Subject: wall printer for our mural customers

Hello,

We supply sign makers and decorators with printing equipment and ink. They keep asking for a vertical wall printer: a machine that runs on its own rail along the floor and prints murals straight onto the plaster. We would take 300 a year and need to buy at about €4,500 each.

One set-up should cover at least 1.1 m in width and 1.35 m in height, starting no more than 0.5 m above the floor. Longer murals are done in sections, so one person must be able to move the machine along. Ceilings are 2.5 m. The print stroke should reach 0.5 m/s, and neighbouring bands must join within 0.1 mm.

We choose the head and the ink. The piezo head has 3,200 nozzles across 33.8 mm. The ink cures under 395 nm light and comes in four colours plus white, 100 ml of each, 0.5 kg in all. The nozzles must stay 3 to 10 mm from the wall. Rails never stand quite parallel to it, so the machine has to make up 80 mm of distance. It must also halt by itself before the head strikes a step in the plaster.

It works in dry rooms from a 230 V socket and may draw 300 W while it prints. Two fitters carry it in, so 50 kg is the limit. It travels in a van: no piece of the rail over 1.3 m, nothing else over 2.3 m. We want an emergency stop within the operator's reach, and nothing may drop when the mains fails.

I take it you have what most machine builders have: welding, sheet metal, turning and milling in house, and outside suppliers for castings, mouldings, profiles, coatings and electronics.

Kind regards

---

## What the field asks of the travel

The ink needs a lamp behind the head on both the up and the down stroke. I put one 58 mm above and one 58 mm below the nozzles. Each window reaches 14.5 mm further, so a stroke must overrun the picture by 72.5 mm at each end. A 1,350 mm picture then needs 1,495 mm of lift. The width needs 1,100 − 34 = 1,066 mm of traverse.

I give 1,638 mm and 1,198 mm between limit switches, which trip 11 mm before the rubber buffers. The approach has 100 mm between its stops.

The whole machine is estimated at 40 kg: 7 kg of track and 33 kg that travels. Of this, carriage, print unit and ink are 6 kg.

## Which mass to throw about

| Choice | Taken | Alternative at the brief's limits | Why it loses |
|---|---|---|---|
| Direction of bands | Up and down: 6 kg × 5 m/s² = 30 N | Sideways: 33 kg × 5 m/s² = 165 N | Shakes a tall mast at every turn |
| Frame | Slotted aluminium, 11.8 m × 0.91 kg/m = 10.7 kg | Steel tube 30 × 30 × 2, 11.8 m × 1.76 kg/m = 20.8 kg | Brings the machine to 50 kg, with nothing in hand |
| Lift drive | Toothed belt | 16 mm screw, lead 16: 1,875 rpm at 0.5 m/s | Over 1.85 m it whirls near 570 rpm |
| Traverse guide | Acetal wheels in the rails' own slots | Two ground steel rails, 1.6 m long | Cost, and a ground joint at each split |

## A mast that stands still

Two 30 × 30 posts stand 270 mm apart, one behind the other, square to the wall. The lift belt and servo fit between them. The guide rail is on the wall-side post, 137.5 mm from the nozzles with the unit drawn back. On the other post it would be 407.5 mm, and any play would show three times as large.

A side step at 1 m/s² puts 6 N on the posts at the carriage's highest point, 1,841 mm above their feet. Alone they would bend 6 × 1,841³ / (3 × 70,000 × 57,000) = 3.1 mm. Two braces hold them at 1,445 mm. That leaves 6 × 540² × (540/3 + 1,301/4) / (70,000 × 57,000) = 0.2 mm, which has to die away before the next stroke.

Four tie plates and a thicker top plate join the posts.

## Rolling on the track

Four acetal rollers carry the trolley on top of the rails, 33 × 9.81 / 4 = 81 N each on average. Eight V-wheels in the outer slots guide it and keep it from lifting; eccentric bushes set their preload. The cross members' ends are milled to 440 mm, because their length sets the gauge.

The track splits into 1,040 and 560 mm. Dowels align the joint and knob screws close it. Ten braked casters roll it along, and their levelling feet then screw down to the floor.

The control box rides on the trolley, so the track carries no wiring. Its vents are open, which suits the dry rooms of the brief and no others. It sits on the side away from the wall, where its 7 kg helps against tipping.

## Three drives

| Axis | Needed | Given |
|---|---|---|
| Traverse | 33 kg × 1 m/s², plus about 10 N of rolling drag = 43 N | 120 N rated, 200 N peak |
| Lift | 59 N weight + 30 N = 89 N | 0.64 N m × 3 / 15.9 mm = 121 N, set to 115 N; 340 N peak |
| Approach | under 20 N | 150 N rated |

The traverse stepper could pull the load without a gearbox. But 33 kg on a 14.3 mm radius is 0.0067 kg m², far too much for its rotor. The 5 : 1 gearbox divides that by 25 and also takes the belt's side load.

The lift turns 100 mm a revolution through an 18 to 54 tooth belt and is set to 600 mm/s. At rest its belts load the inner 6201 bearing with 360 × 34/19 + 140 × 12.5/19 = 736 N, about a tenth of its dynamic rating. The servo's brake holds 1.3 × 3 / 0.0159 = 245 N against 59 N.

The approach uses a T8 × 2 screw. Its lead angle of about 5° is below the friction angle of brass on steel, so it holds without a brake.

## Ink, light and the wall

Five bottles stand beside the slide plate. With 100 ml in each, the ink stands about 63 mm above the nozzles and would weep, so each colour passes a self-closing damper.

Ultrasonic probes look at the wall 125 mm above and below the nozzles, 40 mm ahead of the covers. At a 3 mm gap the wall is 53.5 mm from them, beyond their 35 mm blind zone.

Two more look at it 40 mm to the left and right of the covers. The unit moves on by 34 mm after each stroke, and without them a step beside the band would meet the head unseen. They look 36 mm below the nozzles, so a step that begins higher up can still slip past them. Each side must get one probe near the covers' top edge and one near the bottom edge; the model has only the one between. From 100 mm/s the traverse halts within 100² / (2 × 1,000) = 5 mm. At its usual 5 m/s² the lift runs on for 600² / (2 × 5,000) = 36 mm, which leaves its probes 4 mm, or about 7 ms, to respond. Before a step it must brake harder; how hard, within the servo's 340 N, has to be worked out with the probes' response time.

## How 300 a year are made

At this volume moulds and dies don't pay, so stock profile and laser-cut sheet do most of the work.

| Pieces | Material | Process and what it asks |
|---|---|---|
| Rails, posts, braces, beams | 6063-T6 | Stock profile, sawn; fixings slide in the slots |
| Foot, drive, top, carriage, slide and head plates | 6061-T6 | Laser blanks of 6 or 8 mm; seats and threads follow |
| Roller blocks, motor mount, anchors, stops, belt block | 6061-T6 | Milled; rounded inner corners |
| Print unit's covers, belt guard, switch and probe brackets | 5052-H32 | Laser, bent; inside radius equals sheet thickness |
| Tie plates | 5052-H32 | Laser, flat |
| Box tub and lid, screen yoke | DC01 | Laser, bent, powder coated |
| Tray, stop bracket | S355 | Laser, bent; they take leaning and blows |
| V-wheels, load rollers | Acetal | Turned; bearing seats at both ends |
| Drive shaft, roller sleeves | C45 | Turned |
| Nozzle guard | 304 | Laser, countersunk |

Bought parts are motors, drivers, supplies, guides, belts, pulleys, bearings, casters, lamps, probes, the touch panel, and the main and head boards. The I/O board and approach controller are our own.

## Leads that follow the carriage

A flat cable is clamped halfway up the mast and hangs to the carriage in a loop of 38 mm radius. A horn on the belt block leads the cables clear of the top idler. Apart from the two ends of the carriage cable, no two round plugs share both shell and pin count, so no lead fits another's socket.

## Building and carrying it

Join the track, roll the trolley on from the end, then fit the anchors and tension the belt. Build the mast on the bench, bolt it to the trolley and brace it plumb. Carriage, print unit, control box and screen follow. For transport the plugs come off, four knobs release the box, and mast and track separate. The lids give access to bottles and supplies.

## Check against the brief

| Target | Verdict |
|---|---|
| Field 1.1 × 1.35 m | Met: 1,232 × 1,493 mm |
| Start under 0.5 m | Met: 409 mm; the servo below the print unit sets it |
| 2.5 m ceiling | Met: mast 2,185 mm, about 2,250 over the raised cable arch |
| 0.5 m/s stroke | Met by calculation: 0.6 m/s, at 1,080 of the servo's 2,980 rpm (200 W / 0.64 N m) |
| Bands within 0.1 mm | To be tested |
| 3 to 10 mm gap | To be tested |
| 80 mm of distance | Met: 100 mm |
| Halt before a step | Open: the sides need more probes and the lift a harder halt; then to be tested, up and down as well as sideways, there also with a step that begins between the side probes; the traverse needs 5 mm to halt, and its probes look 40 mm ahead |
| 0.5 kg of ink | Met: five 100 ml bottles; the lamps give the ink's 395 nm, but whether it cures at 0.5 m/s is to be tested |
| 230 V, 300 W | To be tested: (100 + 150) / 0.85 = 294 W on average. Open: the lift's peak takes it to (330 + 150) / 0.85 = 565 W for a moment; the lift must start more gently, unless the buyer, still to be asked, means the average |
| 50 kg | Met on the 40 kg estimate; to be weighed |
| Rail pieces 1.3 m, others 2.3 m | Met: 1,140 mm over fittings; mast about 2,060 mm |
| Moved by one person | To be tested |
| Emergency stop in reach | Met: 974 mm above the floor |
| Nothing drops | Holding force met; drop before the brake bites to be tested |
| €4,500 | Not costed; stock profile, untooled sheet and wheels in the rails' slots serve it |

Two weak spots can hurt someone and must go before release. Without outriggers, a push of roughly 50 N at 1.5 m may tip the machine toward the wall or over the track's left end, and not much more tips it onto the operator. The track must get them on both long sides and at that end; the wall leaves them little room, so a test must show that they reach far enough. Their fixing at that end and a clear way for the mains lead have to be worked out. The lift belt and its pulleys are open to the hand. The mast must get a cover on the side away from the carriage, and guards where the belt runs onto each pulley; the belt block needs the other side free. Room for the guards has to be worked out: the belt block comes within 11 mm of the top idler, and the nut block passes 5 mm beside the lower pulley. The model still lacks the outriggers, the belt's cover and guards, and the added side probes. A quarter of a degree of gearbox play is 90 × 0.25 / 360 = 0.06 mm at the belt, unseen by the motor's encoder, so the main board always steps the bands from left to right and takes up the play after each run back.

design.py (build123d, millimetres) builds the pieces and their assembly, and ends with product, the parts list, where each made piece names the folder of its shop programs. Part 1 of 5:

FILE: design.py
"""Rail-guided vertical wall mural printer.

A trolley steps along a floor track (traverse), a carriage runs up its mast (lift),
and the print unit slides toward the wall (approach). x along the track, y toward the wall, z up.
"""

from collections import defaultdict
from contextlib import contextmanager
from functools import cache
from itertools import pairwise
from math import asin, cos, degrees, radians, sin, sqrt, tan

from build123d import *


X, Y, Z = Vector(1, 0, 0), Vector(0, 1, 0), Vector(0, 0, 1)
SIDES = (-1, 1)

# ---- Screws, by thread size (ISO 261, ISO 273 medium, ISO 4762, ISO 7380, ISO 10642)
PITCH = {3: 0.5, 4: 0.7, 5: 0.8, 6: 1.0, 8: 1.25}
CLEAR = {3: 3.4, 4: 4.5, 5: 5.5, 6: 6.6, 8: 9.0}
COUNTERBORE = {3: 6.5, 4: 8.0, 5: 10.0, 6: 11.0}
CAP_HEAD = {3: 5.5, 4: 7.0, 5: 8.5, 6: 10.0, 8: 13.0}
BUTTON_HEAD = {3: 5.7, 4: 7.6, 5: 9.5}
SUNK_HEAD = 6.72  # M3
CLINCH_HOLE, CLINCH_BODY, STANDOFF_HOLE = {4: 5.4, 5: 6.4}, {4: 7.9, 5: 8.7}, {3: 4.2, 4: 7.1}
STANDOFF, WASHER_T = 8, 1
EDGE_BREAK, BROKEN_HOLE = 0.3, 8  # on the cut edges of pieces too large for the tumbler, and on their holes from this size up
KEY_PROUD, KEYWAY = {4: 1.5, 5: 2}, {4: 1.8, 5: 2.3}  # DIN 6885, by width: over the shaft, depth in the hub

# ---- Slot profiles: opening, V at the mouth, lip, half width and depth of the chamber, floor
PROFILE, HALF = 30, 15
SLOT_30 = dict(mouth=8.2, vee=1.2, lip=2.2, wide=8.25, chamber=5.2, floor=9.0)
SLOT_20 = dict(mouth=6.2, vee=0.6, lip=1.8, wide=5.5, chamber=3.4, floor=6.1)
CORE_30, CORE_20, CORNER_HOLE = 6.8, 4.2, 4.2
BEAM_W, BEAM_H, BEAM_SLOT = 40, 20, 10
GUSSET, GUSSET_LEG, GUSSET_HOLE = 28, 4, 17

# ---- Track
TRACK_L, TRACK_W, SPLICE_X = 1600, 500, 1040
CASTER_H, CASTER_WHEEL, CASTER_TRAIL = 65, 40, 36
RAIL_Z, RAIL_TOP = CASTER_H + HALF, CASTER_H + PROFILE
RAIL_Y = (HALF, TRACK_W - HALF)
CROSS_L, CROSS_HOLE = TRACK_W - 2 * PROFILE, 122
CASTER_X = (80, 480, 940, 1145, 1575)
CASTER_SWIVEL = ((240, 0, 10, -15, 0), (80, 0, 0, 30, 20))  # near rail, far rail
SPLICE_KNOBS, SPLICE_BAR = (-32, 12, 46), (120, 12, 5)
DOWEL_D, DOWEL_L, DOWEL_ROOM, DOWEL_TIGHT, DOWEL_LOOSE, DIAMOND_LAND = 8, 30, 0.3, 7.98, 8.05, 1.5
ANCHOR_BASE, ANCHOR_H, ANCHOR_JAW = 5, 20, 12  # the jaw reaches this far each side of the track's end
ANCHOR_SCREWS, ANCHOR_SET_X, ANCHOR_BLOCK = (-25, 82), 6, (-13, 60)
JACK_PLATE_W, JACK_PLATE_T, JACK_PLATE_Y, JACK_PLATE_SCREWS, JACK_PLATE_Z = 30, 6, 25, (8, 13), -6
KNOB_D, KNOB_H = 18, 11

# ---- Trolley
TROLLEY_X, BEAM_PITCH, BEAM_Z, BEAM_OVERHANG = 382, 224, 116, 25
BEAM_L, DECK_Z = TRACK_W + 2 * BEAM_OVERHANG, BEAM_Z + BEAM_H
BEAM_X = tuple(TROLLEY_X + s * BEAM_PITCH / 2 for s in SIDES)
CROSS_BEAM_Y, CROSS_BEAM_TAP = 5, 14
WHEEL_D, WHEEL_W, WHEEL_TIP, WHEEL_PITCH, WHEEL_PRELOAD = 24, 11, 6, 29, 0.04
WHEEL_OFF = WHEEL_D / 2 - (SLOT_30["mouth"] - WHEEL_TIP) / 2 - SLOT_30["vee"] - WHEEL_PRELOAD
WHEEL_FLOAT, BUSH_THROW, BUSH_HEAD, BUSH_PLAY = 0.3, 0.5, 3, 0.03
SHIM, IDLER_PLAY = 1, 0.4
ROLLER_BLOCK_W, ROLLER_BLOCK_ARM, ROLLER_CHEEK, ROLLER_TAIL, ROLLER_TAIL_T, ROLLER_SCREW_Y = 50, 16, 36, 62, 5, 48
ROLLER_D, ROLLER_W, ROLLER_SLEEVE, ROLLER_PLAY, AXLE_HOLE = 20, 22, 24, 0.4, 5.1
SLEEVE_COLLAR, SLEEVE_FLOAT, SLEEVE_LEAD_IN = 10, 0.2, 0.5
ROLLER_Z = RAIL_TOP + ROLLER_D / 2

# ---- Traverse drive: planetary gearbox 5 : 1, HTD 3M belt, 30 teeth, 90 mm a turn
X_BELT_Y, X_BELT_Z, X_BELT_W, X_BELT_T = 190, 109.5, 9, 1.3
X_TEETH, X_PITCH, X_PULLEY_D, X_IDLER_D, X_SET_Z = 30, 3, 27.9, 30, 9.5
X_MOTOR = Vector(550, 235, 126)
NEMA23, NEMA23_HOLES, NEMA23_PILOT, X_MOTOR_L, ENCODER_L = 57, 47.14, 38.1, 56, 22
X_RATIO, GEARBOX_L, GEARBOX_SHAFT = 5, 55, 14
X_IDLER_X = (X_PULLEY_D + X_IDLER_D) / 2 + X_BELT_T
X_IDLER_Y = X_BELT_Y + (X_BELT_T + X_IDLER_D) / 2
MOUNT_EARS, MOUNT_EAR_T, MOUNT_END = (-53, 49), 7, 71
X_STOP_Y, X_STOP_X = X_BELT_Y + 52, (BEAM_X[0] - BEAM_SLOT, X_MOTOR.X + 34)
X_STOP_T, X_STOP_H, X_STOP_SCREW, X_STOP_SEAT = 16, 14, 11, 7
BUFFER_H, SWITCH_L, LONG_SWITCH_L, SWITCH_TAIL, SWITCH_GAP, OVERTRAVEL = 8, 30, 40, 3, 1, 11  # a switch trips 11 before its buffer
BRACKET_T, BRACKET_SCREW, BRACKET_REACH, BRACKET_OFFSET = 2, 16, 17, 6
X_SWITCHES = [Vector(x + s * (X_STOP_T / 2 + BUFFER_H + OVERTRAVEL), X_BELT_Y + 25, RAIL_TOP + ANCHOR_H + SWITCH_GAP) for s, x in zip(SIDES, X_STOP_X)]
X_RANGE = (ANCHOR_JAW - X_STOP_X[0] + X_STOP_T / 2 + BUFFER_H, TRACK_L - ANCHOR_JAW - X_STOP_X[1] - X_STOP_T / 2 - BUFFER_H)

# ---- Mast
MAST_X, MAST_Y, POST_PITCH, HEIGHT = 340, 370, 270, 2185
PLATE_T = 8
FOOT_Z = DECK_Z + PLATE_T
POST_Y = tuple(MAST_Y + s * POST_PITCH / 2 for s in SIDES)
MAST_FACE, GUIDE_FACE, MAST_W = MAST_X + HALF, MAST_X - HALF, POST_PITCH + PROFILE
FOOT_SCREW_X, FOOT_SCREW_Y = BEAM_PITCH / 2 + BEAM_SLOT, (-80, 80)
TIE_Z, TIE_H, TIE_T, TIE_SCREW = (400, 622, 1133, 1690), 34, 3, 9
FLEX_D, FLEX_RADIUS, FLEX_Z = 5, 38, 285  # the carriage's flat cable, and the middle of its hanging loop
SADDLE_H, SADDLE_SCREW, SADDLE_SQUEEZE = 7, 11, 0.5
CABLE_BLOCK_Z, CABLE_BLOCK_T, CABLE_BLOCK_SCREW, CABLE_BLOCK_SEAT = TIE_Z[2], 8, 16, 2.6
STRAP_W, STRAP_T, STRAP_Z, BUNDLE_TIE = 5, 1.2, 331, Vector(416, 208, 786)
TOP_Z = HEIGHT - TIE_H / 2
BRACE_L, BRACE_LEAN = 1395, 5
QUADRANT_Z, QUADRANT_R, QUADRANT_ARC, QUADRANT_X, QUADRANT_T, QUADRANT_SCREW = 1445, 46, 36, 14, 2, 22

# ---- Lift drive: HTD 5M belts, 18 to 54 teeth, then 20 teeth, 100 mm a turn
Y_PITCH, Y_TEETH, SMALL_TEETH, LARGE_TEETH = 5, 20, 18, 54
Y_PULLEY_D, SMALL_D, LARGE_D, Y_BELT_T = 30.7, 27.5, 84.8, 1.7
Y_BELT_X, Y_BELT_W, SHORT_BELT_X, SHORT_BELT_W = 336, 15, 382.5, 9
SHAFT_Z, IDLER_Z, BELT_CENTRES = 310, 2120, 127
SERVO_Z = SHAFT_Z - BELT_CENTRES
SERVO, SERVO_CIRCLE, SERVO_PILOT, SERVO_SHAFT, SERVO_L, SERVO_FLANGE = 60, 70, 50, 14, 135, 8
SERVO_HOLE = SERVO_CIRCLE / 2 * cos(radians(45))
DRIVE_SCREW_Z, DRIVE_LOW = (-138, -55), -164
BELT_GUARD_HALF, BELT_GUARD_H, BELT_GUARD_SCREW = 50, 40, (62, -51)
HOUSING_D, HOUSING_L, HOUSING_FLANGE, HOUSING_FLANGE_T, HOUSING_CIRCLE, HOUSING_PLAY = 42, 29, 66, 6, 54, 0.04
HOUSING_X = Y_BELT_X + 10
HOUSING_SPIGOT = MAST_FACE + PLATE_T - HOUSING_X
SHAFT_D, SHAFT_FROM, SHAFT_TO, SHAFT_PLAY, KEY_W, KEY_L = 12, -20, 52, 0.03, 4, 14
KEY_X, LARGE_SET_X, SMALL_SET_X = (Y_BELT_X, 389), 392.5, 371
IDLER_W, SPACER_BORE, FORK_GAP, FORK_LEGS, FORK_TOP = 20, 8.2, 22, (5, 8), 38
TENSIONER_H, TENSIONER_SCREW, JACK_SCREW, JACK_SEAT = 18, 20, 8, 6
BEARINGS = {"625": (5, 16, 5, 8.5), "688": (8, 16, 5, 10.6), "608": (8, 22, 7, 12.5), "6201": (12, 32, 10, 18.4)}  # bore, outside, width, inner ring
SEAT_PRESS, ACETAL_PRESS = 0.01, 0.06

# ---- Lift guide: 15 mm profile rail, M4 at 60, blocks with holes 26 x 26
GUIDE_Z, GUIDE_L, GUIDE_END, GUIDE_PITCH, GUIDE_H, GUIDE_SEAT = 235, 1840, 20, 60, 28, 9.7
BLOCK_HOLE, BLOCK_Z = 13, 40
Y_RANGE = (-10, 1650)
Y_STOP_H, Y_STOP_L, Y_STOP_SCREW, Y_BUFFER_Y = 30, 38, 8.5, 9

# ---- Carriage; y and z count from its middle, x from the guide blocks' face
CARRIAGE = Vector(GUIDE_FACE - GUIDE_H, MAST_Y, 335)
CARRIAGE_T, CARRIAGE_H, CARRIAGE_Y = 6, 166, (-136, 154)
TOP = CARRIAGE_H / 2
Y_SWITCHES = [Vector(CARRIAGE.X + SWITCH_GAP, POST_Y[1] - HALF - BRACKET_REACH, CARRIAGE.Z + end + s * (TOP - OVERTRAVEL)) for s, end in zip(SIDES, Y_RANGE)]
Z_RANGE = (-2, 98)
MINI_RAIL_L, MINI_RAIL_Y, MINI_RAIL_Z, MINI_END, MINI_PITCH, MINI_H = 239, -90, 69, 9.5, 20, 10  # 9 mm miniature guide
MINI_SCREWS, MINI_BLOCK_Y, MINI_HOLES = (0, 2, 4, 7, 9, 11), (-66, 24), (8, 7.5)
LEAD_X, LEAD, NUT_Y, NUT_BLOCK_T, NUT_BLOCK_SCREW, NUT_CIRCLE = 13, 2, -80, 15, 8, 16
Z_PLATE_Y, Z_PLATE_SCREW, Z_PLATE_SEAT = NUT_Y + NUT_BLOCK_T + Z_RANGE[1], 32, 3.5
NEMA17, NEMA17_HOLES, NEMA17_PILOT = 42, 31, 22
BELT_BACK = -Y_PULLEY_D / 2 - Y_BELT_T
BELT_BLOCK_T, BELT_BLOCK_Z, BELT_BLOCK_SCREW = 14, 44, 10
CLAMP_W, CLAMP_TEETH, CLAMP_T, CLAMP_SCREWS, CLAMP_Z = 30, 8, 6, (11, 12), (44.5, 85.5)  # a plate for each end of the belt
HOME_SWITCH, LEAD_SADDLE = (63, 36), (22, 56)
HORN, HORN_LEAN, HORN_W, HORN_H = Vector(-3, 0, 143), 15, 34, 14  # the belt block's cable horn leans away from the mast
HORN_WAY, HORN_ACROSS = Z.rotate(Axis.Y, -HORN_LEAN), X.rotate(Axis.Y, -HORN_LEAN)

# ---- Print unit; x counts from the slide plate's guided face
SLIDE = CARRIAGE - X * (CARRIAGE_T + MINI_H)
SKIN, SLIDE_SEAT, HEAD_WINDOW = 1.5, 2.5, (24, 19)
UNIT_LEFT, UNIT_RIGHT, UNIT_REAR, UNIT_FRONT, NOSE_REAR = -52, 100, -140, 270, 160
HEAD_PLATE_Y, EDGE_X, LAP = UNIT_FRONT - CARRIAGE_T, -CARRIAGE_T / 2, 2
INK_FLOOR, INK_FLOOR_END, LID_LIP = -5, 180, 12
BOTTLE_X, BOTTLE_Y, BOTTLE_H, BOTTLE_NECK, CAP_D = -28, tuple(-115 + 68 * k for k in range(5)), 104, 30, 36
BOTTLE, OUTLET_DROP, OUTLET_L, DRIP_Z, DRIP_Y = (43, 40), 9, 12, -24.5, (-136, 178)
LID_SCREWS, BOTTOM_SCREWS, FLOOR_SCREWS, FLOOR_SCREW_Z = (-81, 55, 235), (-110, 70, 235), (-95, 125), -14.5
COVER_SCREW_Z, SIDE_SCREW_Z, HEAD_PLATE_SCREWS, NOSE_SCREW_X = 45, 68, (-60, 0, 60), 80
HEAD_X, HEAD_SCREWS, GUARD_SCREWS, GUARD_T = 50, [(a * 29, b * 14) for a in SIDES for b in SIDES], (32, 25), 3
HEAD_PIN, PIN_TIGHT, HEAD_BODY, SKEW_X, SKEW_SCREW, SKEW_SET = -29, 2.98, 24, 41, 8, (-7.5, 20)
NOZZLE_CAP, NOZZLE_CAP_SCREW, NOZZLE_CAP_AT, NOZZLES_BACK = (56, 64, 6), 26, (68, -52), 0.5
GASKET, GASKET_RIM, GASKET_T, GASKET_SEAT = (46, 36), 4, 1.5, 0.7
DAMPER_PITCH, POINTER_Z, LAMP_Z, LAMP_SCREW, VENT_Z = 9, 45, 58, 29, -47  # a lamp on each side of the head
LAMP_OUTLET_X, LAMP_OUTLET_Y = range(-27, 28, 6), (-40, -12)  # a lamp's fan blows out between the fins on its outer side
PROBE_Z, PROBE_L, PROBE_BACK = 125, 40, 48  # 40 ahead of the covers' rim; the wall stays 16 beyond the blind zone
SIDE_PROBE_Z, PROBE_OUT = -36, PROBE_Z - TOP - SKIN  # every probe stands this far out from its cover
PROBE_BRACKET_Y, PROBE_BRACKET_T, PROBE_SCREWS, PROBE_LEAD, GROMMET_D = 204, 2, (15, 190), (16, 178), 14
LID_SOCKETS, PANEL_SWITCH_Y, PANEL_SWITCH_Z = {"Carriage": 212, "Approach": 245}, (-25, 0, 25), -55
BOARD_T, BOARD_EDGE, BOARD_HOLE, BOARD_RADIUS, PILLAR = 1.6, 4, 3.2, 2, 6
Z_BOARD, Z_BOARD_AT = (88, 54), (-88, -52)
Z_PLUGS = {"supply": (-28, -21.5), "motor": (-38, 4), "home": (-22, 20), "probe 1": (20, 20), "probe 2": (4, 20), "panel": (24, -20), "report": (30, 2)}
HEAD_BOARD, HEAD_BOARD_AT = (112, 54), (106, -52)

# ---- Control box; x counts from its middle, y from its front, z from its underside
BOX = Vector(TROLLEY_X, 0, DECK_Z)
BOX_W, BOX_D, BOX_H, BOX_T, BOX_FLANGE, BOX_LIP = 260, 215, 175, 1.2, 22, 15
PANEL_W, PANEL_Z, PANEL_SCREW_X, PANEL_SCREW_Z = 246, (10, 172), 115, (26, 158)
LID_SCREW_Y, LID_SCREW_Z = (40, 175), 162
BOX_KNOB_Y, BOX_KNOB_HOLE = (76, 140), 6
HANDLE_Y, HANDLE_HOLES, HANDLE_L, HANDLE_H = 108, 126, 145, 45
HANDLE_BAR, LID_EARTH_Y = (244, 25, 6), 75
# Shell and number of pins: no plug fits another's socket
PLUGS = {"X motor": (16, 4), "X encoder": (12, 6), "X limits": (12, 4), "Y motor": (24, 6), "Y encoder": (16, 10), "Y limits": (12, 5),
         "Carriage": (20, 12), "Approach": (12, 7), "Screen": (12, 2), "Stop": (16, 5)}
SOCKETS = {"X motor": (80, 68), "X encoder": (112, 68), "Y motor": (150, 68), "Y encoder": (80, 104), "Y limits": (112, 104), "Carriage": (150, 104),
           "X limits": (72, 134), "Stop": (100, 134), "Screen": (128, 134)}
VIDEO, INLET, FAN, FAN_SCREW, EARTH = (165, 134), (140, 36), (82, 100), 25, (-112, 95)  # left side
PANEL_PLAY, PLUG_L, TAG_T = 0.4, 34, 0.8  # the play round a socket, switch or probe leaves room for the powder coat
VIDEO_SCREW, POST_H, UNC_4, UNC_4_PITCH = 12.5, 5, 2.84, 0.635  # D-sub shell E of IEC 60807, locked by 4-40 screws
CHASSIS_W, CHASSIS_Y, CHASSIS_H, CHASSIS_SCREWS = 228, (40, 208), 142, (106, (62, 166))
IO_BOARD, IO_BOARD_AT, MAIN_BOARD, MAIN_BOARD_AT = (84, 90), (62, 72), (116, 96), (-46, 72)
IO_PLUGS = {"supply": (28, 32), "relay": (14, 32), "stop": (-1, 32), "fan": (-16, 32), "brake": (-28, 32), "limits": (35, -12), "main": (-35, -10)}
# Units on the chassis: length, thickness, height; middle x, y; distance and size of their two screws
UNITS = {"Logic supply": ((215, 30, 115), (-2, 191), 150, 4), "Drive supply": ((160, 43, 86), (10, 151), 117, 3),
         "Servo driver": ((118, 34, 76), (-22, 109), 100, 4), "Stepper driver": ((118, 34, 76), (-22, 67), 100, 4), "Stop relay": ((44, 34, 56), (72, 109), 32, 4)}
RESISTOR_AT, RESISTOR_HOLES, RESISTOR_FOOT, CABLE_SLOT, KEY_HOLE = (72, 74), (39.7, 21.4), 2, (170, 12, 130), 9

# ---- Screen and tray
SCREEN_W, SCREEN_H, SCREEN_T, GLASS_W, GLASS_H, GLASS_ROOM, SCREEN_TILT, VESA = 225, 180, 36, 182, 138, 1.2, 22, 75
PIVOT, PIVOT_BACK, PIVOT_DOWN = Vector(305, 172, 938), 50, 32
KNUCKLE_L, KNUCKLE_D, KNUCKLE_H, KNUCKLE_SCREW, YOKE_T = 104, 24, 20, 15, 2
ARM_T, ARM_H, ARM_X, ARM_SCREW_X = 6, 32, (277, 458), (410, 446)
ARM_BASE_X, ARM_BASE_Z, ARM_BASE_SCREW_Z, ARM_BASE_SEAT = (402, 458), (912, 958), (922, 948), 10
TRAY, TRAY_W, TRAY_D, TRAY_T, TRAY_LIP = Vector(445, POST_Y[0] - HALF, 880), 142, 120, 2, 11
STOP_BUTTON, STOP_BRACKET_T, STOP_BRACKET_HALF = Vector(204, 166, 974), 2, 22  # behind the screen's left edge

BRONZE, DARK, BRIGHT, WHITE, BLACK = "#54472b anodised aluminium", "#1c1c1e anodised aluminium", "aluminium", "#f1f0ec paint", "black paint"


def brace_x(z):
    """Where a brace's centre line stands at this height."""
    return BEAM_X[1] - (z - FOOT_Z) * tan(radians(BRACE_LEAN))


def quadrant_screw():
    """x and z where the brace's slot crosses the upper end of the bracket's arc."""
    lean, off = radians(BRACE_LEAN), brace_x(QUADRANT_Z) - MAST_FACE - QUADRANT_X
    z = QUADRANT_Z + (off * sin(lean) + sqrt(QUADRANT_ARC**2 - (off * cos(lean)) ** 2)) * cos(lean)
    return brace_x(z), z


def corners(size, middle=(0, 0)):
    """A board's four fixing holes."""
    return [(middle[0] + a * (size[0] / 2 - BOARD_EDGE), middle[1] + b * (size[1] / 2 - BOARD_EDGE)) for a in SIDES for b in SIDES]


# ======================================================================== Features


def at(point, up=Z, along=None):
    """A place whose z points along up and whose x points along along."""
    return Location(Plane(point, x_dir=along or (Y if abs(up.X) > 0.9 else X), z_dir=up))


def block(x0, x1, y0, y1, z0, z1, mode=Mode.ADD):
    with Locations((min(x0, x1), min(y0, y1), min(z0, z1))):
        Box(abs(x1 - x0), abs(y1 - y0), abs(z1 - z0), align=Align.MIN, mode=mode)


def boss(points, up, d, height, mode=Mode.ADD):
    with Locations(*[at(p, up) for p in points]):
        Cylinder(d / 2, height, align=(Align.CENTER, Align.CENTER, Align.MIN), mode=mode)


def drill(points, face, d, depth):
    """Holes that enter the side which looks along face."""
    boss(points, -face, d, depth, Mode.SUBTRACT)


def tap(points, face, size, depth):
    """Blind threads; the tap drill goes three pitches further."""
    drill(points, face, size, depth)
    drill(points, face, size - PITCH[size], depth + 3 * PITCH[size])


def counterbore(points, face, size, depth, through):
    drill(points, face, CLEAR[size], through)
    drill(points, face, COUNTERBORE[size], depth)


def bevel(points, face, d, depth):
    """A 90 degree cone at a hole's mouth, d across."""
    with Locations(*[at(p, -face) for p in points]):
        Cone(d / 2, d / 2 - depth, depth, align=(Align.CENTER, Align.CENTER, Align.MIN), mode=Mode.SUBTRACT)


def countersink(points, face, through):
    drill(points, face, CLEAR[3], through)
    bevel(points, face, SUNK_HEAD, (SUNK_HEAD - CLEAR[3]) / 2)


def panel(u0, u1, v0, v1, radius):
    """A rectangle with round corners, as a sketch."""
    with BuildSketch() as outline:
        with Locations(((u0 + u1) / 2, (v0 + v1) / 2)):
            RectangleRounded(abs(u1 - u0), abs(v1 - v0), radius)
    return outline.sketch


def outline_of(*points):
    with BuildSketch() as outline:
        Polygon(*points, align=None)
    return outline.sketch


def slots(points, length, width, angle=0):
    with BuildSketch() as outline:
        with Locations(*points):
            SlotCenterToCenter(length, width, rotation=angle)
    return outline.sketch


def prism(sketch, axis, start, end, mode=Mode.ADD):
    """Extrudes along x (the sketch holds y, z), y (x, z) or z (x, y)."""
    plane, way = {"x": (Plane.YZ.offset(start), X), "y": (Plane.XZ.offset(-start), Y), "z": (Plane.XY.offset(start), Z)}[axis]
    extrude(plane * sketch, end - start, dir=way, mode=mode)


def turned(*points):
    """Revolves an outline of (radius, z) about z."""
    revolve(Plane.XZ * outline_of(*points), Axis.Z)


def fold(t, start, end, sheet, flange, reach):
    """A right-angle bend of inner radius t with its flange. The outer corner runs from start to end;
    the sheet lies along sheet and ends 2 t short of the corner; the flange reaches along flange."""
    with BuildSketch() as section:
        with Locations((2 * t, 2 * t)):
            Circle(2 * t)
            Circle(t, mode=Mode.SUBTRACT)
        Rectangle(2 * t, 2 * t, align=Align.MIN, mode=Mode.INTERSECT)
        with Locations((0, 2 * t)):
            Rectangle(t, reach - 2 * t, align=Align.MIN)
    run = Vector(end) - Vector(start)
    extrude(Plane(start, x_dir=sheet, z_dir=sheet.cross(flange)) * section.sketch, run.length, dir=run.normalized())


def break_edges(sheet, t, size):
    """Chamfers the cut rim of a sheet piece on both faces; the small holes stay square for screws and clinch nuts."""
    if not size:
        return
    faces_at, wedges, over = defaultdict(list), [], 0.1
    for face in sheet.faces():
        for edge in face.edges():
            faces_at[edge].append(face)
    for edge, faces in faces_at.items():
        if len(faces) < 2 or edge.length < t + 0.01 or edge.is_closed and 2 * edge.radius < BROKEN_HOLE:
            continue
        start = edge @ 0
        a, b = (face.normal_at(start) for face in faces)
        if abs(a.dot(b)) < 0.1:
            wedge = Face(Wire.make_polygon([start + (a + b) * over, start + a * over - b * (size + over), start + b * over - a * (size + over)]))
            if edge.geom_type == GeomType.LINE:
                wedges.append(Solid.extrude(wedge, edge @ 1 - start))
            else:
                wedges.append(Solid.revolve(wedge, degrees(edge.length / edge.radius), Axis(edge.arc_center, (start - edge.arc_center).cross(edge % 0))))
    add(wedges, mode=Mode.SUBTRACT)


def slot_outline(mouth, vee, lip, wide, chamber, floor):
    """A T-slot that opens upward at y = 0."""
    half = [(mouth / 2 + vee, 0), (mouth / 2, -vee), (mouth / 2, -lip), (wide, -lip), (wide, -chamber), (wide - floor + chamber, -floor)]
    return outline_of(*[(-x, y) for x, y in half], *half[::-1])


@cache
def section_30():
    """30 x 30 profile, 8 mm slots with a V at the mouth, core for M8."""
    with BuildSketch() as section:
        RectangleRounded(PROFILE, PROFILE, 2)
        with PolarLocations(HALF, 4):
            add(slot_outline(**SLOT_30), rotation=-90, mode=Mode.SUBTRACT)
        Circle(CORE_30 / 2, mode=Mode.SUBTRACT)
        with GridLocations(23.2, 23.2, 2, 2):
            Circle(CORNER_HOLE / 2, mode=Mode.SUBTRACT)
    return section.sketch


@cache
def section_2040():
    """20 x 40 profile, 6 mm slots, two cores for M5."""
    with BuildSketch() as section:
        RectangleRounded(BEAM_W, BEAM_H, 1.5)
        for s in SIDES:
            with Locations((-BEAM_SLOT, s * BEAM_H / 2), (BEAM_SLOT, s * BEAM_H / 2)):
                add(slot_outline(**SLOT_20), rotation=90 - 90 * s, mode=Mode.SUBTRACT)
            with Locations((s * BEAM_W / 2, 0)):
                add(slot_outline(**SLOT_20), rotation=-90 * s, mode=Mode.SUBTRACT)
        with GridLocations(2 * BEAM_SLOT, 1, 2, 1):
            Circle(CORE_20 / 2, mode=Mode.SUBTRACT)
        half = [(2.7, -8.2), (2.7, -6), (6.1, -2.6), (6.1, 2.6), (2.7, 6), (2.7, 8.2)]
        Polygon(*half, *[(-x, -y) for x, y in half], align=None, mode=Mode.SUBTRACT)
    return section.sketch


# ======================================================================== Track


def make_long_rail():
    """A dowel, pressed to the floor of its seat in the core, lines up the slots across the splice"""
    with BuildPart() as piece:
        extrude(section_30(), SPLICE_X)
        chamfer(piece.edges().group_by(Axis.Z)[0], EDGE_BREAK)
        drill([(0, 0, SPLICE_X)], Z, DOWEL_TIGHT, DOWEL_L / 2)
    return piece.part


def make_short_rail():
    with BuildPart() as piece:
        extrude(section_30(), TRACK_L - SPLICE_X)
        chamfer(piece.edges().group_by(Axis.Z)[-1], EDGE_BREAK)
        drill([(0, 0, 0)], -Z, DOWEL_LOOSE, DOWEL_L / 2 + DOWEL_ROOM)
    return piece.part


def make_cross_member():
    """Its length sets the gauge: both ends are milled."""
    with BuildPart() as piece:
        extrude(section_30(), CROSS_L)
        drill([(0, HALF, CROSS_HOLE)], Y, CLEAR[6], PROFILE)
    return piece.part


def make_splice_bar():
    """Lies in the rails' lower slots across the splice"""
    length, width, thick = SPLICE_BAR
    with BuildPart() as piece:
        block(-50, length - 50, -width / 2, width / 2, 0, thick)
        drill([(x, 0, thick) for x in SPLICE_KNOBS], Z, 6, thick)
    return piece.part


def jack_plate_screws():
    return [(JACK_PLATE_Y + s * JACK_PLATE_SCREWS[0], JACK_PLATE_SCREWS[1]) for s in SIDES]


def anchor(inward):
    """Holds an end of the traverse belt and is the trolley's stop; its top trips the limit switch. Slots let it tension the belt."""
    with BuildPart() as piece:
        prism(panel(-inward * ANCHOR_JAW, inward * PROFILE, ANCHOR_SCREWS[0] - 10, ANCHOR_SCREWS[1] + 10, 2), "z", 0, ANCHOR_BASE)
        block(-ANCHOR_JAW, ANCHOR_JAW, *ANCHOR_BLOCK, ANCHOR_BASE, ANCHOR_H)
        block(-ANCHOR_JAW, ANCHOR_JAW, -5, X_BELT_T / 2, X_BELT_Z - RAIL_TOP - X_BELT_W / 2, ANCHOR_H, Mode.SUBTRACT)
        prism(slots([(inward * HALF, y) for y in ANCHOR_SCREWS], 8, CLEAR[6]), "z", 0, ANCHOR_BASE, Mode.SUBTRACT)
        drill([(s * ANCHOR_SET_X, ANCHOR_BLOCK[0], X_BELT_Z - RAIL_TOP) for s in SIDES], -Y, 4, 8)
        if inward > 0:
            tap([(-ANCHOR_JAW, y, z) for y, z in jack_plate_screws()], -X, 4, 8)
    return piece.part


def make_belt_anchor():
    return anchor(1)


def make_end_anchor():
    """The right-hand fixing of the belt"""
    return anchor(-1)


def make_jack_plate():
    """On the left anchor; its screw pushes on the cross member and so tensions the belt"""
    half = JACK_PLATE_W / 2
    with BuildPart() as piece:
        prism(panel(JACK_PLATE_Y - half, JACK_PLATE_Y + half, JACK_PLATE_Z - 7, ANCHOR_H, 2), "x", -JACK_PLATE_T, 0)
        drill([(0, y, z) for y, z in jack_plate_screws()], X, CLEAR[4], JACK_PLATE_T)
        drill([(0, JACK_PLATE_Y, JACK_PLATE_Z)], X, 5, JACK_PLATE_T)
    return piece.part


# ======================================================================== Trolley


def make_trolley_beam():
    with BuildPart() as piece:
        prism(section_2040(), "y", 0, BEAM_L)
        chamfer(piece.faces().filter_by(Axis.Y).edges(), EDGE_BREAK)
        drill([(BEAM_W / 2, BEAM_OVERHANG + CROSS_BEAM_Y + s * BEAM_SLOT, 0) for s in SIDES], X, CLEAR[5], BEAM_W)
        drill([(0, BEAM_OVERHANG + y, BEAM_H / 2) for y in BOX_KNOB_Y], Z, BOX_KNOB_HOLE, BEAM_H)
    return piece.part


def make_cross_beam():
    half = (BEAM_PITCH - BEAM_W) / 2
    with BuildPart() as piece:
        prism(section_2040(), "x", -half, half)
        for end in SIDES:
            drill([(end * half, s * BEAM_SLOT, 0) for s in SIDES], X * end, 5, CROSS_BEAM_TAP)
    return piece.part


def make_roller_block():
    """Its roller carries the weight on top of the rail; its two V-wheels guide in the outer slot and keep the trolley down.
    y = 0 is the rail's outer face."""
    half, drop, wall = ROLLER_BLOCK_W / 2, BEAM_Z - RAIL_Z - WHEEL_W / 2 - WHEEL_FLOAT - WASHER_T, -1.5
    pocket, axle = (ROLLER_SLEEVE + ROLLER_PLAY) / 2, ROLLER_Z - BEAM_Z
    with BuildPart() as piece:
        prism(panel(-half, half, -BEAM_OVERHANG, ROLLER_TAIL, 2), "z", -drop, 0)
        block(-half, half, wall, ROLLER_TAIL, -drop, -ROLLER_BLOCK_ARM, Mode.SUBTRACT)
        block(-half, half, ROLLER_CHEEK, ROLLER_TAIL, -drop, -ROLLER_TAIL_T, Mode.SUBTRACT)
        prism(panel(-15, 15, HALF - pocket, HALF + pocket, 4.2), "z", -drop, 0, Mode.SUBTRACT)
        drill([(0, ROLLER_CHEEK, axle)], Y, AXLE_HOLE, ROLLER_CHEEK - HALF)
        tap([(0, HALF - pocket, axle)], Y, 5, 9)
        tap([(s * (WHEEL_PITCH / 2 + BUSH_THROW), -WHEEL_OFF, -drop) for s in SIDES], -Z, 5, 11)
        drill([(s * BEAM_SLOT, ROLLER_SCREW_Y, 0) for s in SIDES], Z, CLEAR[5], ROLLER_TAIL_T)
    return piece.part


def bearing_seats(bearing, width, press=SEAT_PRESS):
    """Half section of a bore with a bearing seat at each end and a shoulder between, from top to bottom."""
    _, outside, wide, _ = BEARINGS[bearing]
    r, top = (outside - press) / 2, width / 2
    upper = [(r + 0.4, top), (r, top - 0.4), (r, top - wide), (r - 1.2, top - wide)]
    return upper + [(x, -z) for x, z in upper[::-1]]


def make_v_wheel():
    r, top, tip = WHEEL_D / 2, WHEEL_W / 2, WHEEL_TIP / 2
    with BuildPart() as piece:
        turned((r - top + tip, -top), (r, -tip), (r, tip), (r - top + tip, top), *bearing_seats("688", WHEEL_W, ACETAL_PRESS))
    return piece.part


def make_load_roller():
    """Spans the rail's upper slot"""
    r, top = ROLLER_D / 2, ROLLER_W / 2
    with BuildPart() as piece:
        turned((r, -top), (r, top), *bearing_seats("688", ROLLER_W, ACETAL_PRESS))
    return piece.part


def make_roller_sleeve():
    """Slides into both bearings, its collar caught between their inner rings; its ends keep the roller off the pocket's walls"""
    bore, _, wide, _ = BEARINGS["688"]
    r, half, shoulder = (bore - BUSH_PLAY) / 2, ROLLER_SLEEVE / 2, (ROLLER_W - SLEEVE_FLOAT) / 2 - wide
    upper = [(SLEEVE_COLLAR / 2, shoulder), (r, shoulder), (r, half - SLEEVE_LEAD_IN), (r - SLEEVE_LEAD_IN, half), (AXLE_HOLE / 2, half)]
    with BuildPart() as piece:
        turned(*upper, *[(x, -z) for x, z in upper[::-1]])
    return piece.part


def make_belt_idler():
    """Wraps the traverse belt round its pulley"""
    r, rim, top, side = X_IDLER_D / 2, X_IDLER_D / 2 + 1.5, WHEEL_W / 2, (X_BELT_W + IDLER_PLAY) / 2
    with BuildPart() as piece:
        turned((rim, -top), (rim, -side), (r, -side), (r, side), (rim, side), (rim, top), *bearing_seats("625", WHEEL_W))
    return piece.part


def make_motor_mount():
    """Shelf for the gearbox's NEMA 23 face, its idlers, the right stop and its switch; two ears screw to the beam's side."""
    left, low = BEAM_X[1] + BEAM_W / 2 - X_MOTOR.X, BEAM_Z - X_MOTOR.Z
    ear, hole = left + MOUNT_EAR_T, NEMA23_HOLES / 2
    with BuildPart() as piece:
        block(left, MOUNT_END, -45, 41, low, 0)
        block(left, ear, MOUNT_EARS[0] - 8, MOUNT_EARS[1] + 8, low, 0)
        fillet([e for e in piece.edges().filter_by(Axis.Z) if e.center().X > left + 1 and abs(e.center().Y) < 46], 3.5)
        block(left, ear, MOUNT_EARS[0] - 8, -35, 0, -low)
        block(left, ear, 35, MOUNT_EARS[1] + 8, 0, -low)
        drill([(0, 0, 0)], Z, NEMA23_PILOT + 0.1, -low)
        bevel([(0, 0, 0)], Z, NEMA23_PILOT + 1.1, 0.5)
        drill([(a * hole, b * hole, 0) for a in SIDES for b in SIDES], Z, 4, -low)
        drill([(s * X_IDLER_X, X_IDLER_Y - X_MOTOR.Y, 0) for s in SIDES], Z, 5, -low)
        drill([(X_STOP_X[1] - X_MOTOR.X, X_STOP_Y - X_MOTOR.Y + s * X_STOP_SCREW, 0) for s in SIDES], Z, 5, -low)
        drill([X_SWITCHES[1] - X_MOTOR], -Z, 8, -low)
        drill([(left, y, 0) for y in MOUNT_EARS], -X, CLEAR[5], MOUNT_EAR_T)
    return piece.part


def make_traverse_stop():
    """Carries a rubber buffer"""
    half, wide = X_STOP_T / 2, X_STOP_SCREW + 7
    with BuildPart() as piece:
        prism(panel(-half, half, -wide, wide, 2), "z", -X_STOP_H, 0)
        counterbore([(0, s * X_STOP_SCREW, -X_STOP_H) for s in SIDES], -Z, 5, X_STOP_SEAT, X_STOP_H)
        drill([(half, 0, -X_STOP_H / 2)], X, 4, X_STOP_T)
    return piece.part


def make_switch_bracket():
    """Slides along a slot to set where its M8 switch trips"""
    t = BRACKET_T
    with BuildPart() as piece:
        block(2 * t, BRACKET_SCREW + 8, -HALF, HALF, 0, t)
        fold(t, (0, -HALF, 0), (0, HALF, 0), X, Z, BRACKET_REACH + 9)
        drill([(BRACKET_SCREW, -BRACKET_OFFSET, 0)], -Z, CLEAR[5], t)
        drill([(0, BRACKET_OFFSET, BRACKET_REACH)], -X, 8 + PANEL_PLAY, t)
    return piece.part


# ======================================================================== Mast


def make_foot_plate():
    """Joins the trolley's beams and carries posts and braces"""
    half, post, post_x = (BEAM_PITCH + BEAM_W) / 2, POST_PITCH / 2, MAST_X - TROLLEY_X
    gusset_y = post - HALF - GUSSET_HOLE
    with BuildPart() as piece:
        prism(panel(-half, half, -MAST_W / 2, MAST_W / 2, 4), "z", 0, PLATE_T)
        prism(panel(-8, 72, -100, 100, 15), "z", 0, PLATE_T, Mode.SUBTRACT)
        drill([(post_x, s * post, PLATE_T) for s in SIDES], Z, CLEAR[8], PLATE_T)
        drill([(s * FOOT_SCREW_X, y, PLATE_T) for s in SIDES for y in FOOT_SCREW_Y], Z, CLEAR[5], PLATE_T)
        drill([(x, s * gusset_y, PLATE_T) for s in SIDES for x in (post_x, brace_x(FOOT_Z + GUSSET_HOLE) - TROLLEY_X)], Z, 6, PLATE_T)
    return piece.part


def make_post():
    with BuildPart() as piece:
        extrude(section_30(), HEIGHT - FOOT_Z)
        chamfer(piece.faces().sort_by(Axis.Z)[-1].outer_wire().edges(), EDGE_BREAK)
        drill([(0, 0, 0)], -Z, 8, 22)
    return piece.part


def brace_pivot():
    """The bracket's centre, counted from the brace's foot along its own axes."""
    lean, x, z = radians(BRACE_LEAN), MAST_FACE + QUADRANT_X - BEAM_X[1], QUADRANT_Z - FOOT_Z
    return Vector(x * cos(lean) + z * sin(lean), HALF, z * cos(lean) - x * sin(lean))


def make_brace():
    """Its foot is mitred to stand flat; the half-round bracket's pivot bolt crosses its top."""
    lean = radians(BRACE_LEAN)
    with BuildPart() as piece:
        prism(section_30(), "z", -HALF, BRACE_L)
        chamfer(piece.edges().group_by(Axis.Z)[-1], EDGE_BREAK)
        split(bisect_by=Plane((0, 0, 0), z_dir=(sin(lean), 0, cos(lean))))
        drill([brace_pivot()], Y, CLEAR[4], PROFILE)
    return piece.part


def tie(thick, extra=(), extra_d=0):
    with BuildPart() as piece:
        prism(panel(-MAST_W / 2, MAST_W / 2, -TIE_H / 2, TIE_H / 2, 2), "x", 0, thick)
        drill([(0, a * POST_PITCH / 2, b * TIE_SCREW) for a in SIDES for b in SIDES], -X, CLEAR[5], thick)
        if extra:
            drill([(0, y, z) for y, z in extra], -X, extra_d, thick)
    return piece.part


def make_tie_plate():
    return tie(TIE_T)


def make_top_plate():
    return tie(PLATE_T, [(s * TENSIONER_SCREW, (TIE_H - TENSIONER_H) / 2) for s in SIDES], CLEAR[5])


def make_half_round_bracket():
    """Its flange screws to a post; the brace is bolted through its centre and clamped in its arc."""
    t = QUADRANT_T
    with BuildSketch() as face:
        with Locations((QUADRANT_X, 0)):
            Circle(QUADRANT_R)
            Rectangle(QUADRANT_R, 2 * QUADRANT_R, align=(Align.MIN, Align.CENTER), mode=Mode.INTERSECT)
            Rectangle(QUADRANT_X - 2 * t, 2 * QUADRANT_R, align=(Align.MAX, Align.CENTER))
            Circle(CLEAR[4] / 2, mode=Mode.SUBTRACT)
            SlotArc(Edge.make_circle(QUADRANT_ARC, start_angle=-90, end_angle=90), CLEAR[5], mode=Mode.SUBTRACT)
    with BuildPart() as piece:
        prism(face.sketch, "y", -t, 0)
        fold(t, (0, -t, -QUADRANT_R), (0, -t, QUADRANT_R), X, Y, PROFILE + t)
        drill([(0, HALF, s * QUADRANT_SCREW) for s in SIDES], -X, CLEAR[5], t)
    return piece.part


def housing_screws():
    return [(HOUSING_CIRCLE / 2 * cos(radians(a)), HOUSING_CIRCLE / 2 * sin(radians(a))) for a in range(45, 360, 90)]


def belt_guard_screws():
    return [(s * BELT_GUARD_SCREW[0], BELT_GUARD_SCREW[1]) for s in SIDES]


def make_drive_plate():
    """Carries the lift's bearing housing and, in slots that tension the short belt, its servo"""
    low, high, tower = DRIVE_LOW, DRIVE_SCREW_Z[1] + 15, BELT_GUARD_HALF
    with BuildSketch() as face:
        add(panel(-MAST_W / 2, MAST_W / 2, low, high, 4))
        Rectangle(2 * tower, -high, align=(Align.CENTER, Align.MAX))
        fillet([v for v in face.vertices() if abs(v.Y - high) < 0.1 and abs(v.X) < tower + 1], 15)
        add(panel(-tower, tower, -10, tower, 4))
        for s in SIDES:
            add(panel(s * 52, s * 112, low + 22, high - 22, 10), mode=Mode.SUBTRACT)
        add(slots([(0, -BELT_CENTRES)], 4, SERVO_PILOT + 0.4, 90), mode=Mode.SUBTRACT)
        add(slots([(a * SERVO_HOLE, b * SERVO_HOLE - BELT_CENTRES) for a in SIDES for b in SIDES], 4, CLEAR[5], 90), mode=Mode.SUBTRACT)
    with BuildPart() as piece:
        prism(face.sketch, "x", 0, PLATE_T)
        drill([(PLATE_T, 0, 0)], X, HOUSING_D, PLATE_T)
        bevel([(PLATE_T, 0, 0)], X, HOUSING_D + 1.2, 0.6)
        drill([(PLATE_T, y, z) for y, z in housing_screws() + belt_guard_screws()], X, 4, PLATE_T)
        drill([(PLATE_T, s * POST_PITCH / 2, z) for s in SIDES for z in DRIVE_SCREW_Z], X, CLEAR[5], PLATE_T)
    return piece.part


def make_belt_guard():
    """Keeps fingers out of the short belt; two feet screw to the drive plate"""
    t, half, high, low, (screw_y, screw_z) = SKIN, BELT_GUARD_HALF, BELT_GUARD_H, DRIVE_LOW, BELT_GUARD_SCREW
    with BuildPart() as piece:
        block(high - t, high, 2 * t - half, half - 2 * t, low + 2 * t, half - 2 * t)
        for s, z in zip(SIDES, (low, half)):
            fold(t, (high, 2 * t - half, z), (high, half - 2 * t, z), Z * -s, -X, high - 0.5)
            fold(t, (high, s * half, low + 2 * t), (high, s * half, half - 2 * t), Y * -s, -X, high - 2 * t)
            fold(t, (0, s * (half - t), screw_z - 10), (0, s * (half - t), screw_z + 10), X, Y * s, screw_y - half + t + 7)
        drill([(0, y, z) for y, z in belt_guard_screws()], -X, CLEAR[4], t)
    return piece.part


def make_bearing_housing():
    """Two 6201 bearings against one shoulder"""
    r, flange, top = (HOUSING_D - HOUSING_PLAY) / 2, HOUSING_FLANGE / 2, HOUSING_L / 2
    seat = HOUSING_SPIGOT - top
    with BuildPart() as piece:
        turned((r - 0.5, -top), (r, 0.5 - top), (r, seat), (flange, seat), (flange, seat + HOUSING_FLANGE_T), (r - 1, seat + HOUSING_FLANGE_T), (r - 1, top), *bearing_seats("6201", HOUSING_L))
        drill([(x, y, seat) for x, y in housing_screws()], -Z, CLEAR[4], HOUSING_FLANGE_T)
    return piece.part


def make_drive_shaft():
    """Collar between the bearings, a DIN 6885 keyway under each pulley"""
    r, slip, seat, collar = SHAFT_D / 2, (SHAFT_D - SHAFT_PLAY) / 2, BEARINGS["6201"][2], SHAFT_D / 2 + 2
    with BuildPart() as piece:
        turned((0, SHAFT_FROM), (slip - 0.5, SHAFT_FROM), (slip, SHAFT_FROM + 0.5), (slip, -0.5), (r, 0), (r, seat), (collar, seat), (collar, HOUSING_L - seat),
               (r, HOUSING_L - seat), (r, HOUSING_L), (slip, HOUSING_L + 0.5), (slip, SHAFT_TO - 0.5), (slip - 0.5, SHAFT_TO), (0, SHAFT_TO))
        prism(slots([(0, x - HOUSING_X) for x in KEY_X], KEY_L - KEY_W, KEY_W, 90), "x", r + KEY_PROUD[KEY_W] - KEY_W, r, Mode.SUBTRACT)
    return piece.part


def make_idler_spacer():
    """Between the inner rings of the top idler"""
    half = IDLER_W / 2 - BEARINGS["608"][2]
    with BuildPart() as piece:
        turned((SPACER_BORE / 2, -half), (6, -half), (6, half), (SPACER_BORE / 2, half))
    return piece.part


def make_idler_fork():
    """Hangs on two jacking screws; its thick leg slides on the top plate."""
    gap, web = FORK_GAP / 2, FORK_TOP - 15
    with BuildPart() as piece:
        prism(panel(-gap - FORK_LEGS[0], gap + FORK_LEGS[1], -12, FORK_TOP, 1), "y", -HALF, HALF)
        prism(panel(-gap, gap, -20, web, 4.5), "y", -HALF, HALF, Mode.SUBTRACT)
        drill([(-gap, 0, 0)], X, 8.2, FORK_LEGS[0])
        drill([(gap, 0, 0)], -X, 8, FORK_LEGS[1])
        drill([(0, s * JACK_SCREW, FORK_TOP) for s in SIDES], Z, 5, FORK_TOP - web)
    return piece.part


def make_tensioner_block():
    """Behind the top plate; takes the heads of the jacking screws"""
    back = MAST_FACE - Y_BELT_X
    with BuildPart() as piece:
        prism(panel(-12, back, -27, 27, 2), "z", -TENSIONER_H, 0)
        counterbore([(0, s * JACK_SCREW, 0) for s in SIDES], Z, 5, JACK_SEAT, TENSIONER_H)
        tap([(back, s * TENSIONER_SCREW, -TENSIONER_H / 2) for s in SIDES], X, 5, 11)
    return piece.part


def make_lift_stop():
    """Carries a rubber buffer in line with the carriage plate"""
    half, plate = Y_STOP_H / 2, -GUIDE_H - CARRIAGE_T / 2
    with BuildPart() as piece:
        prism(panel(-Y_STOP_L, 0, -HALF, HALF, 2), "z", -half, half)
        drill([(0, 0, s * Y_STOP_SCREW) for s in SIDES], X, CLEAR[5], Y_STOP_L)
        for s in SIDES:
            tap([(plate, Y_BUFFER_Y, s * half)], Z * s, 4, 9)
    return piece.part

def make_cable_block():
    """On the near post's inner face; the fixed end of the carriage's cable is clamped to it"""
    t = CABLE_BLOCK_T
    with BuildPart() as piece:
        prism(panel(-HALF, HALF, -CABLE_BLOCK_SCREW - 8, CABLE_BLOCK_SCREW + 8, 2), "y", 0, t)
        counterbore([(0, t, s * CABLE_BLOCK_SCREW) for s in SIDES], Y, 5, t - CABLE_BLOCK_SEAT, t)
        drill([(s * SADDLE_SCREW, t, 0) for s in SIDES], Y, 4, t)
    return piece.part


# ======================================================================== Carriage


def guide_block_screws():
    return [(POST_PITCH / 2 + a * BLOCK_HOLE, s * BLOCK_Z + b * BLOCK_HOLE) for s in SIDES for a in SIDES for b in SIDES]


def mini_rail_screws():
    return [(MINI_RAIL_Y + MINI_END + k * MINI_PITCH, s * MINI_RAIL_Z) for s in SIDES for k in MINI_SCREWS]


def mini_block_screws():
    return [(y + a * MINI_HOLES[0], s * MINI_RAIL_Z + b * MINI_HOLES[1]) for s in SIDES for y in MINI_BLOCK_Y for a in SIDES for b in SIDES]


def carriage_block_screws():
    """Two for the belt block, two for the Z motor plate."""
    return [(BELT_BACK - BELT_BLOCK_T / 2, BELT_BLOCK_Z + s * BELT_BLOCK_SCREW) for s in SIDES], [(Z_PLATE_Y + PLATE_T / 2, s * Z_PLATE_SCREW) for s in SIDES]


def make_carriage_plate():
    """The Z motor and the nut block sit in its window, whose rear edge is the approach's stop."""
    t = CARRIAGE_T
    with BuildPart() as piece:
        prism(panel(*CARRIAGE_Y, -TOP, TOP, 4), "x", -t, 0)
        prism(panel(NUT_Y + Z_RANGE[0], 100, -24, 24, 3), "x", -t, 0, Mode.SUBTRACT)
        drill([(0, y, z) for y, z in guide_block_screws() + sum(carriage_block_screws(), [])], X, CLEAR[4], t)
        drill([(0, y, z) for y, z in mini_rail_screws()], X, 3, t)
        drill([(0, *HOME_SWITCH)], X, 8, t)
        drill([(0, LEAD_SADDLE[0], LEAD_SADDLE[1] + s * SADDLE_SCREW) for s in SIDES], X, 4, t)
    return piece.part


def clamp_screws():
    return [(a * CLAMP_SCREWS[0], b * CLAMP_SCREWS[1]) for a in SIDES for b in SIDES]


def make_belt_block():
    """Reaches from the carriage plate to the lift belt, whose back lies in its groove; the clamps seat on the lands.
    A saddle on each face of its horn holds the print unit's cables clear of the top idler and the upper stop"""
    belt, groove, reach = Y_BELT_X - CARRIAGE.X, Y_BELT_W / 2 + 0.3, CLAMP_TEETH * Y_PITCH / 2 + 0.5
    low, high, tip = CLAMP_Z[0] - reach, CLAMP_Z[1] + reach, belt + CLAMP_W / 2
    horn = [HORN + HORN_ACROSS * a * HORN_W / 2 + HORN_WAY * b * HORN_H / 2 for a, b in ((1, 1), (-1, 1), (-1, -1))]
    with BuildSketch() as side:
        Polygon((0, low), (tip, low), (tip, high), (belt - CLAMP_W / 2, high), *[(p.X, p.Z) for p in horn], (0, high), align=None)
        fillet([v for v in side.vertices() if abs(v.Y - high) > 0.1 or v.X > belt], 1)
        fillet([v for v in side.vertices() if abs(v.Y - high) < 0.1 and v.X < belt], 6.5)
    with BuildPart() as piece:
        prism(side.sketch, "y", -BELT_BLOCK_T, Y_BELT_T)
        block(belt - groove, belt + groove, 0, Y_BELT_T, low, high, Mode.SUBTRACT)
        tap([(0, -BELT_BLOCK_T / 2, BELT_BLOCK_Z + s * BELT_BLOCK_SCREW) for s in SIDES], -X, 4, 9)
        drill([(belt + x, Y_BELT_T, middle + z) for middle in CLAMP_Z for x, z in clamp_screws()], Y, 4, BELT_BLOCK_T + Y_BELT_T)
        drill([(belt + s * SADDLE_SCREW, Y_BELT_T, CLAMP_Z[0]) for s in SIDES], Y, 4, BELT_BLOCK_T + Y_BELT_T)
        drill([HORN + HORN_ACROSS * s * SADDLE_SCREW + Y * Y_BELT_T for s in SIDES], Y, 4, BELT_BLOCK_T + Y_BELT_T)
    return piece.part


def make_z_motor_plate():
    """NEMA 17 face; its tongue enters the carriage plate's window"""
    hole = NEMA17_HOLES / 2
    with BuildSketch() as face:
        add(panel(0, LEAD_X + 22, -Z_PLATE_SCREW - 6, Z_PLATE_SCREW + 6, 1))
        add(panel(LEAD_X - 21, 10, -20.5, 20.5, 1))
        fillet([v for v in face.vertices() if abs(v.X) < 0.1 and abs(v.Y) < 22], 2.6)
    with BuildPart() as piece:
        prism(face.sketch, "y", 0, PLATE_T)
        drill([(LEAD_X, 0, 0)], -Y, NEMA17_PILOT + 0.1, PLATE_T)
        counterbore([(LEAD_X + a * hole, 0, b * hole) for a in SIDES for b in SIDES], -Y, 3, Z_PLATE_SEAT, PLATE_T)
        tap([(0, PLATE_T / 2, s * Z_PLATE_SCREW) for s in SIDES], -X, 4, 9)
    return piece.part


def nut_screws():
    return [(NUT_CIRCLE / 2 * cos(radians(a)), NUT_CIRCLE / 2 * sin(radians(a))) for a in range(45, 360, 90)]


def make_nut_block():
    """Takes the T8 flange nut; meets the window's edge and the motor plate at the ends of its way"""
    lead = CARRIAGE.X + LEAD_X - SLIDE.X
    with BuildPart() as piece:
        prism(panel(0, lead + 12, -15, 15, 1), "y", 0, NUT_BLOCK_T)
        drill([(lead, 0, 0)], -Y, 10.3, NUT_BLOCK_T)
        bevel([(lead, 0, 0)], -Y, 11.1, 0.4)
        tap([(lead + x, 0, z) for x, z in nut_screws()], -Y, 3, 8)
        tap([(0, NUT_BLOCK_T / 2, s * NUT_BLOCK_SCREW) for s in SIDES], -X, 4, 10)
    return piece.part


# ======================================================================== Print unit


def make_slide_plate():
    """Backbone of the print unit; the covers screw to its edges, and the web between its two long windows trips the home switch."""
    t, rear = CARRIAGE_T, UNIT_REAR + SKIN
    with BuildPart() as piece:
        prism(panel(rear, HEAD_PLATE_Y, -TOP, TOP, 0.5), "x", -t, 0)
        for window in ((-50, 55, -2, 48), (70, 160, -2, 48), (178, 206, -50, 48)):
            prism(panel(*window, 8), "x", -t, 0, Mode.SUBTRACT)
        counterbore([(-t, y, z) for y, z in mini_block_screws()], -X, 3, SLIDE_SEAT, t)
        counterbore([(-t, NUT_Y + NUT_BLOCK_T / 2, s * NUT_BLOCK_SCREW) for s in SIDES], -X, 4, SLIDE_SEAT, t)
        drill([(-t, y, z) for y, z in corners(Z_BOARD, Z_BOARD_AT) + corners(HEAD_BOARD, HEAD_BOARD_AT)], -X, 3, t)
        drill([(-t, y, FLOOR_SCREW_Z) for y in FLOOR_SCREWS], -X, 3, t)
        tap([(EDGE_X, y, TOP) for y in LID_SCREWS], Z, 3, 7)
        tap([(EDGE_X, y, -TOP) for y in BOTTOM_SCREWS], -Z, 3, 7)
        tap([(EDGE_X, rear, s * COVER_SCREW_Z) for s in SIDES], -Y, 3, 7)
        tap([(EDGE_X, HEAD_PLATE_Y, z) for z in HEAD_PLATE_SCREWS], Y, 3, 8)
    return piece.part


def guard_screws():
    return [(HEAD_X + a * GUARD_SCREWS[0], b * GUARD_SCREWS[1]) for a in SIDES for b in SIDES]


def head_window():
    wide, high = HEAD_WINDOW
    return panel(-wide, wide, -high, high, 2)


def lamp_screws():
    return [(HEAD_X + a * LAMP_SCREW, b * LAMP_Z) for a in SIDES for b in SIDES]
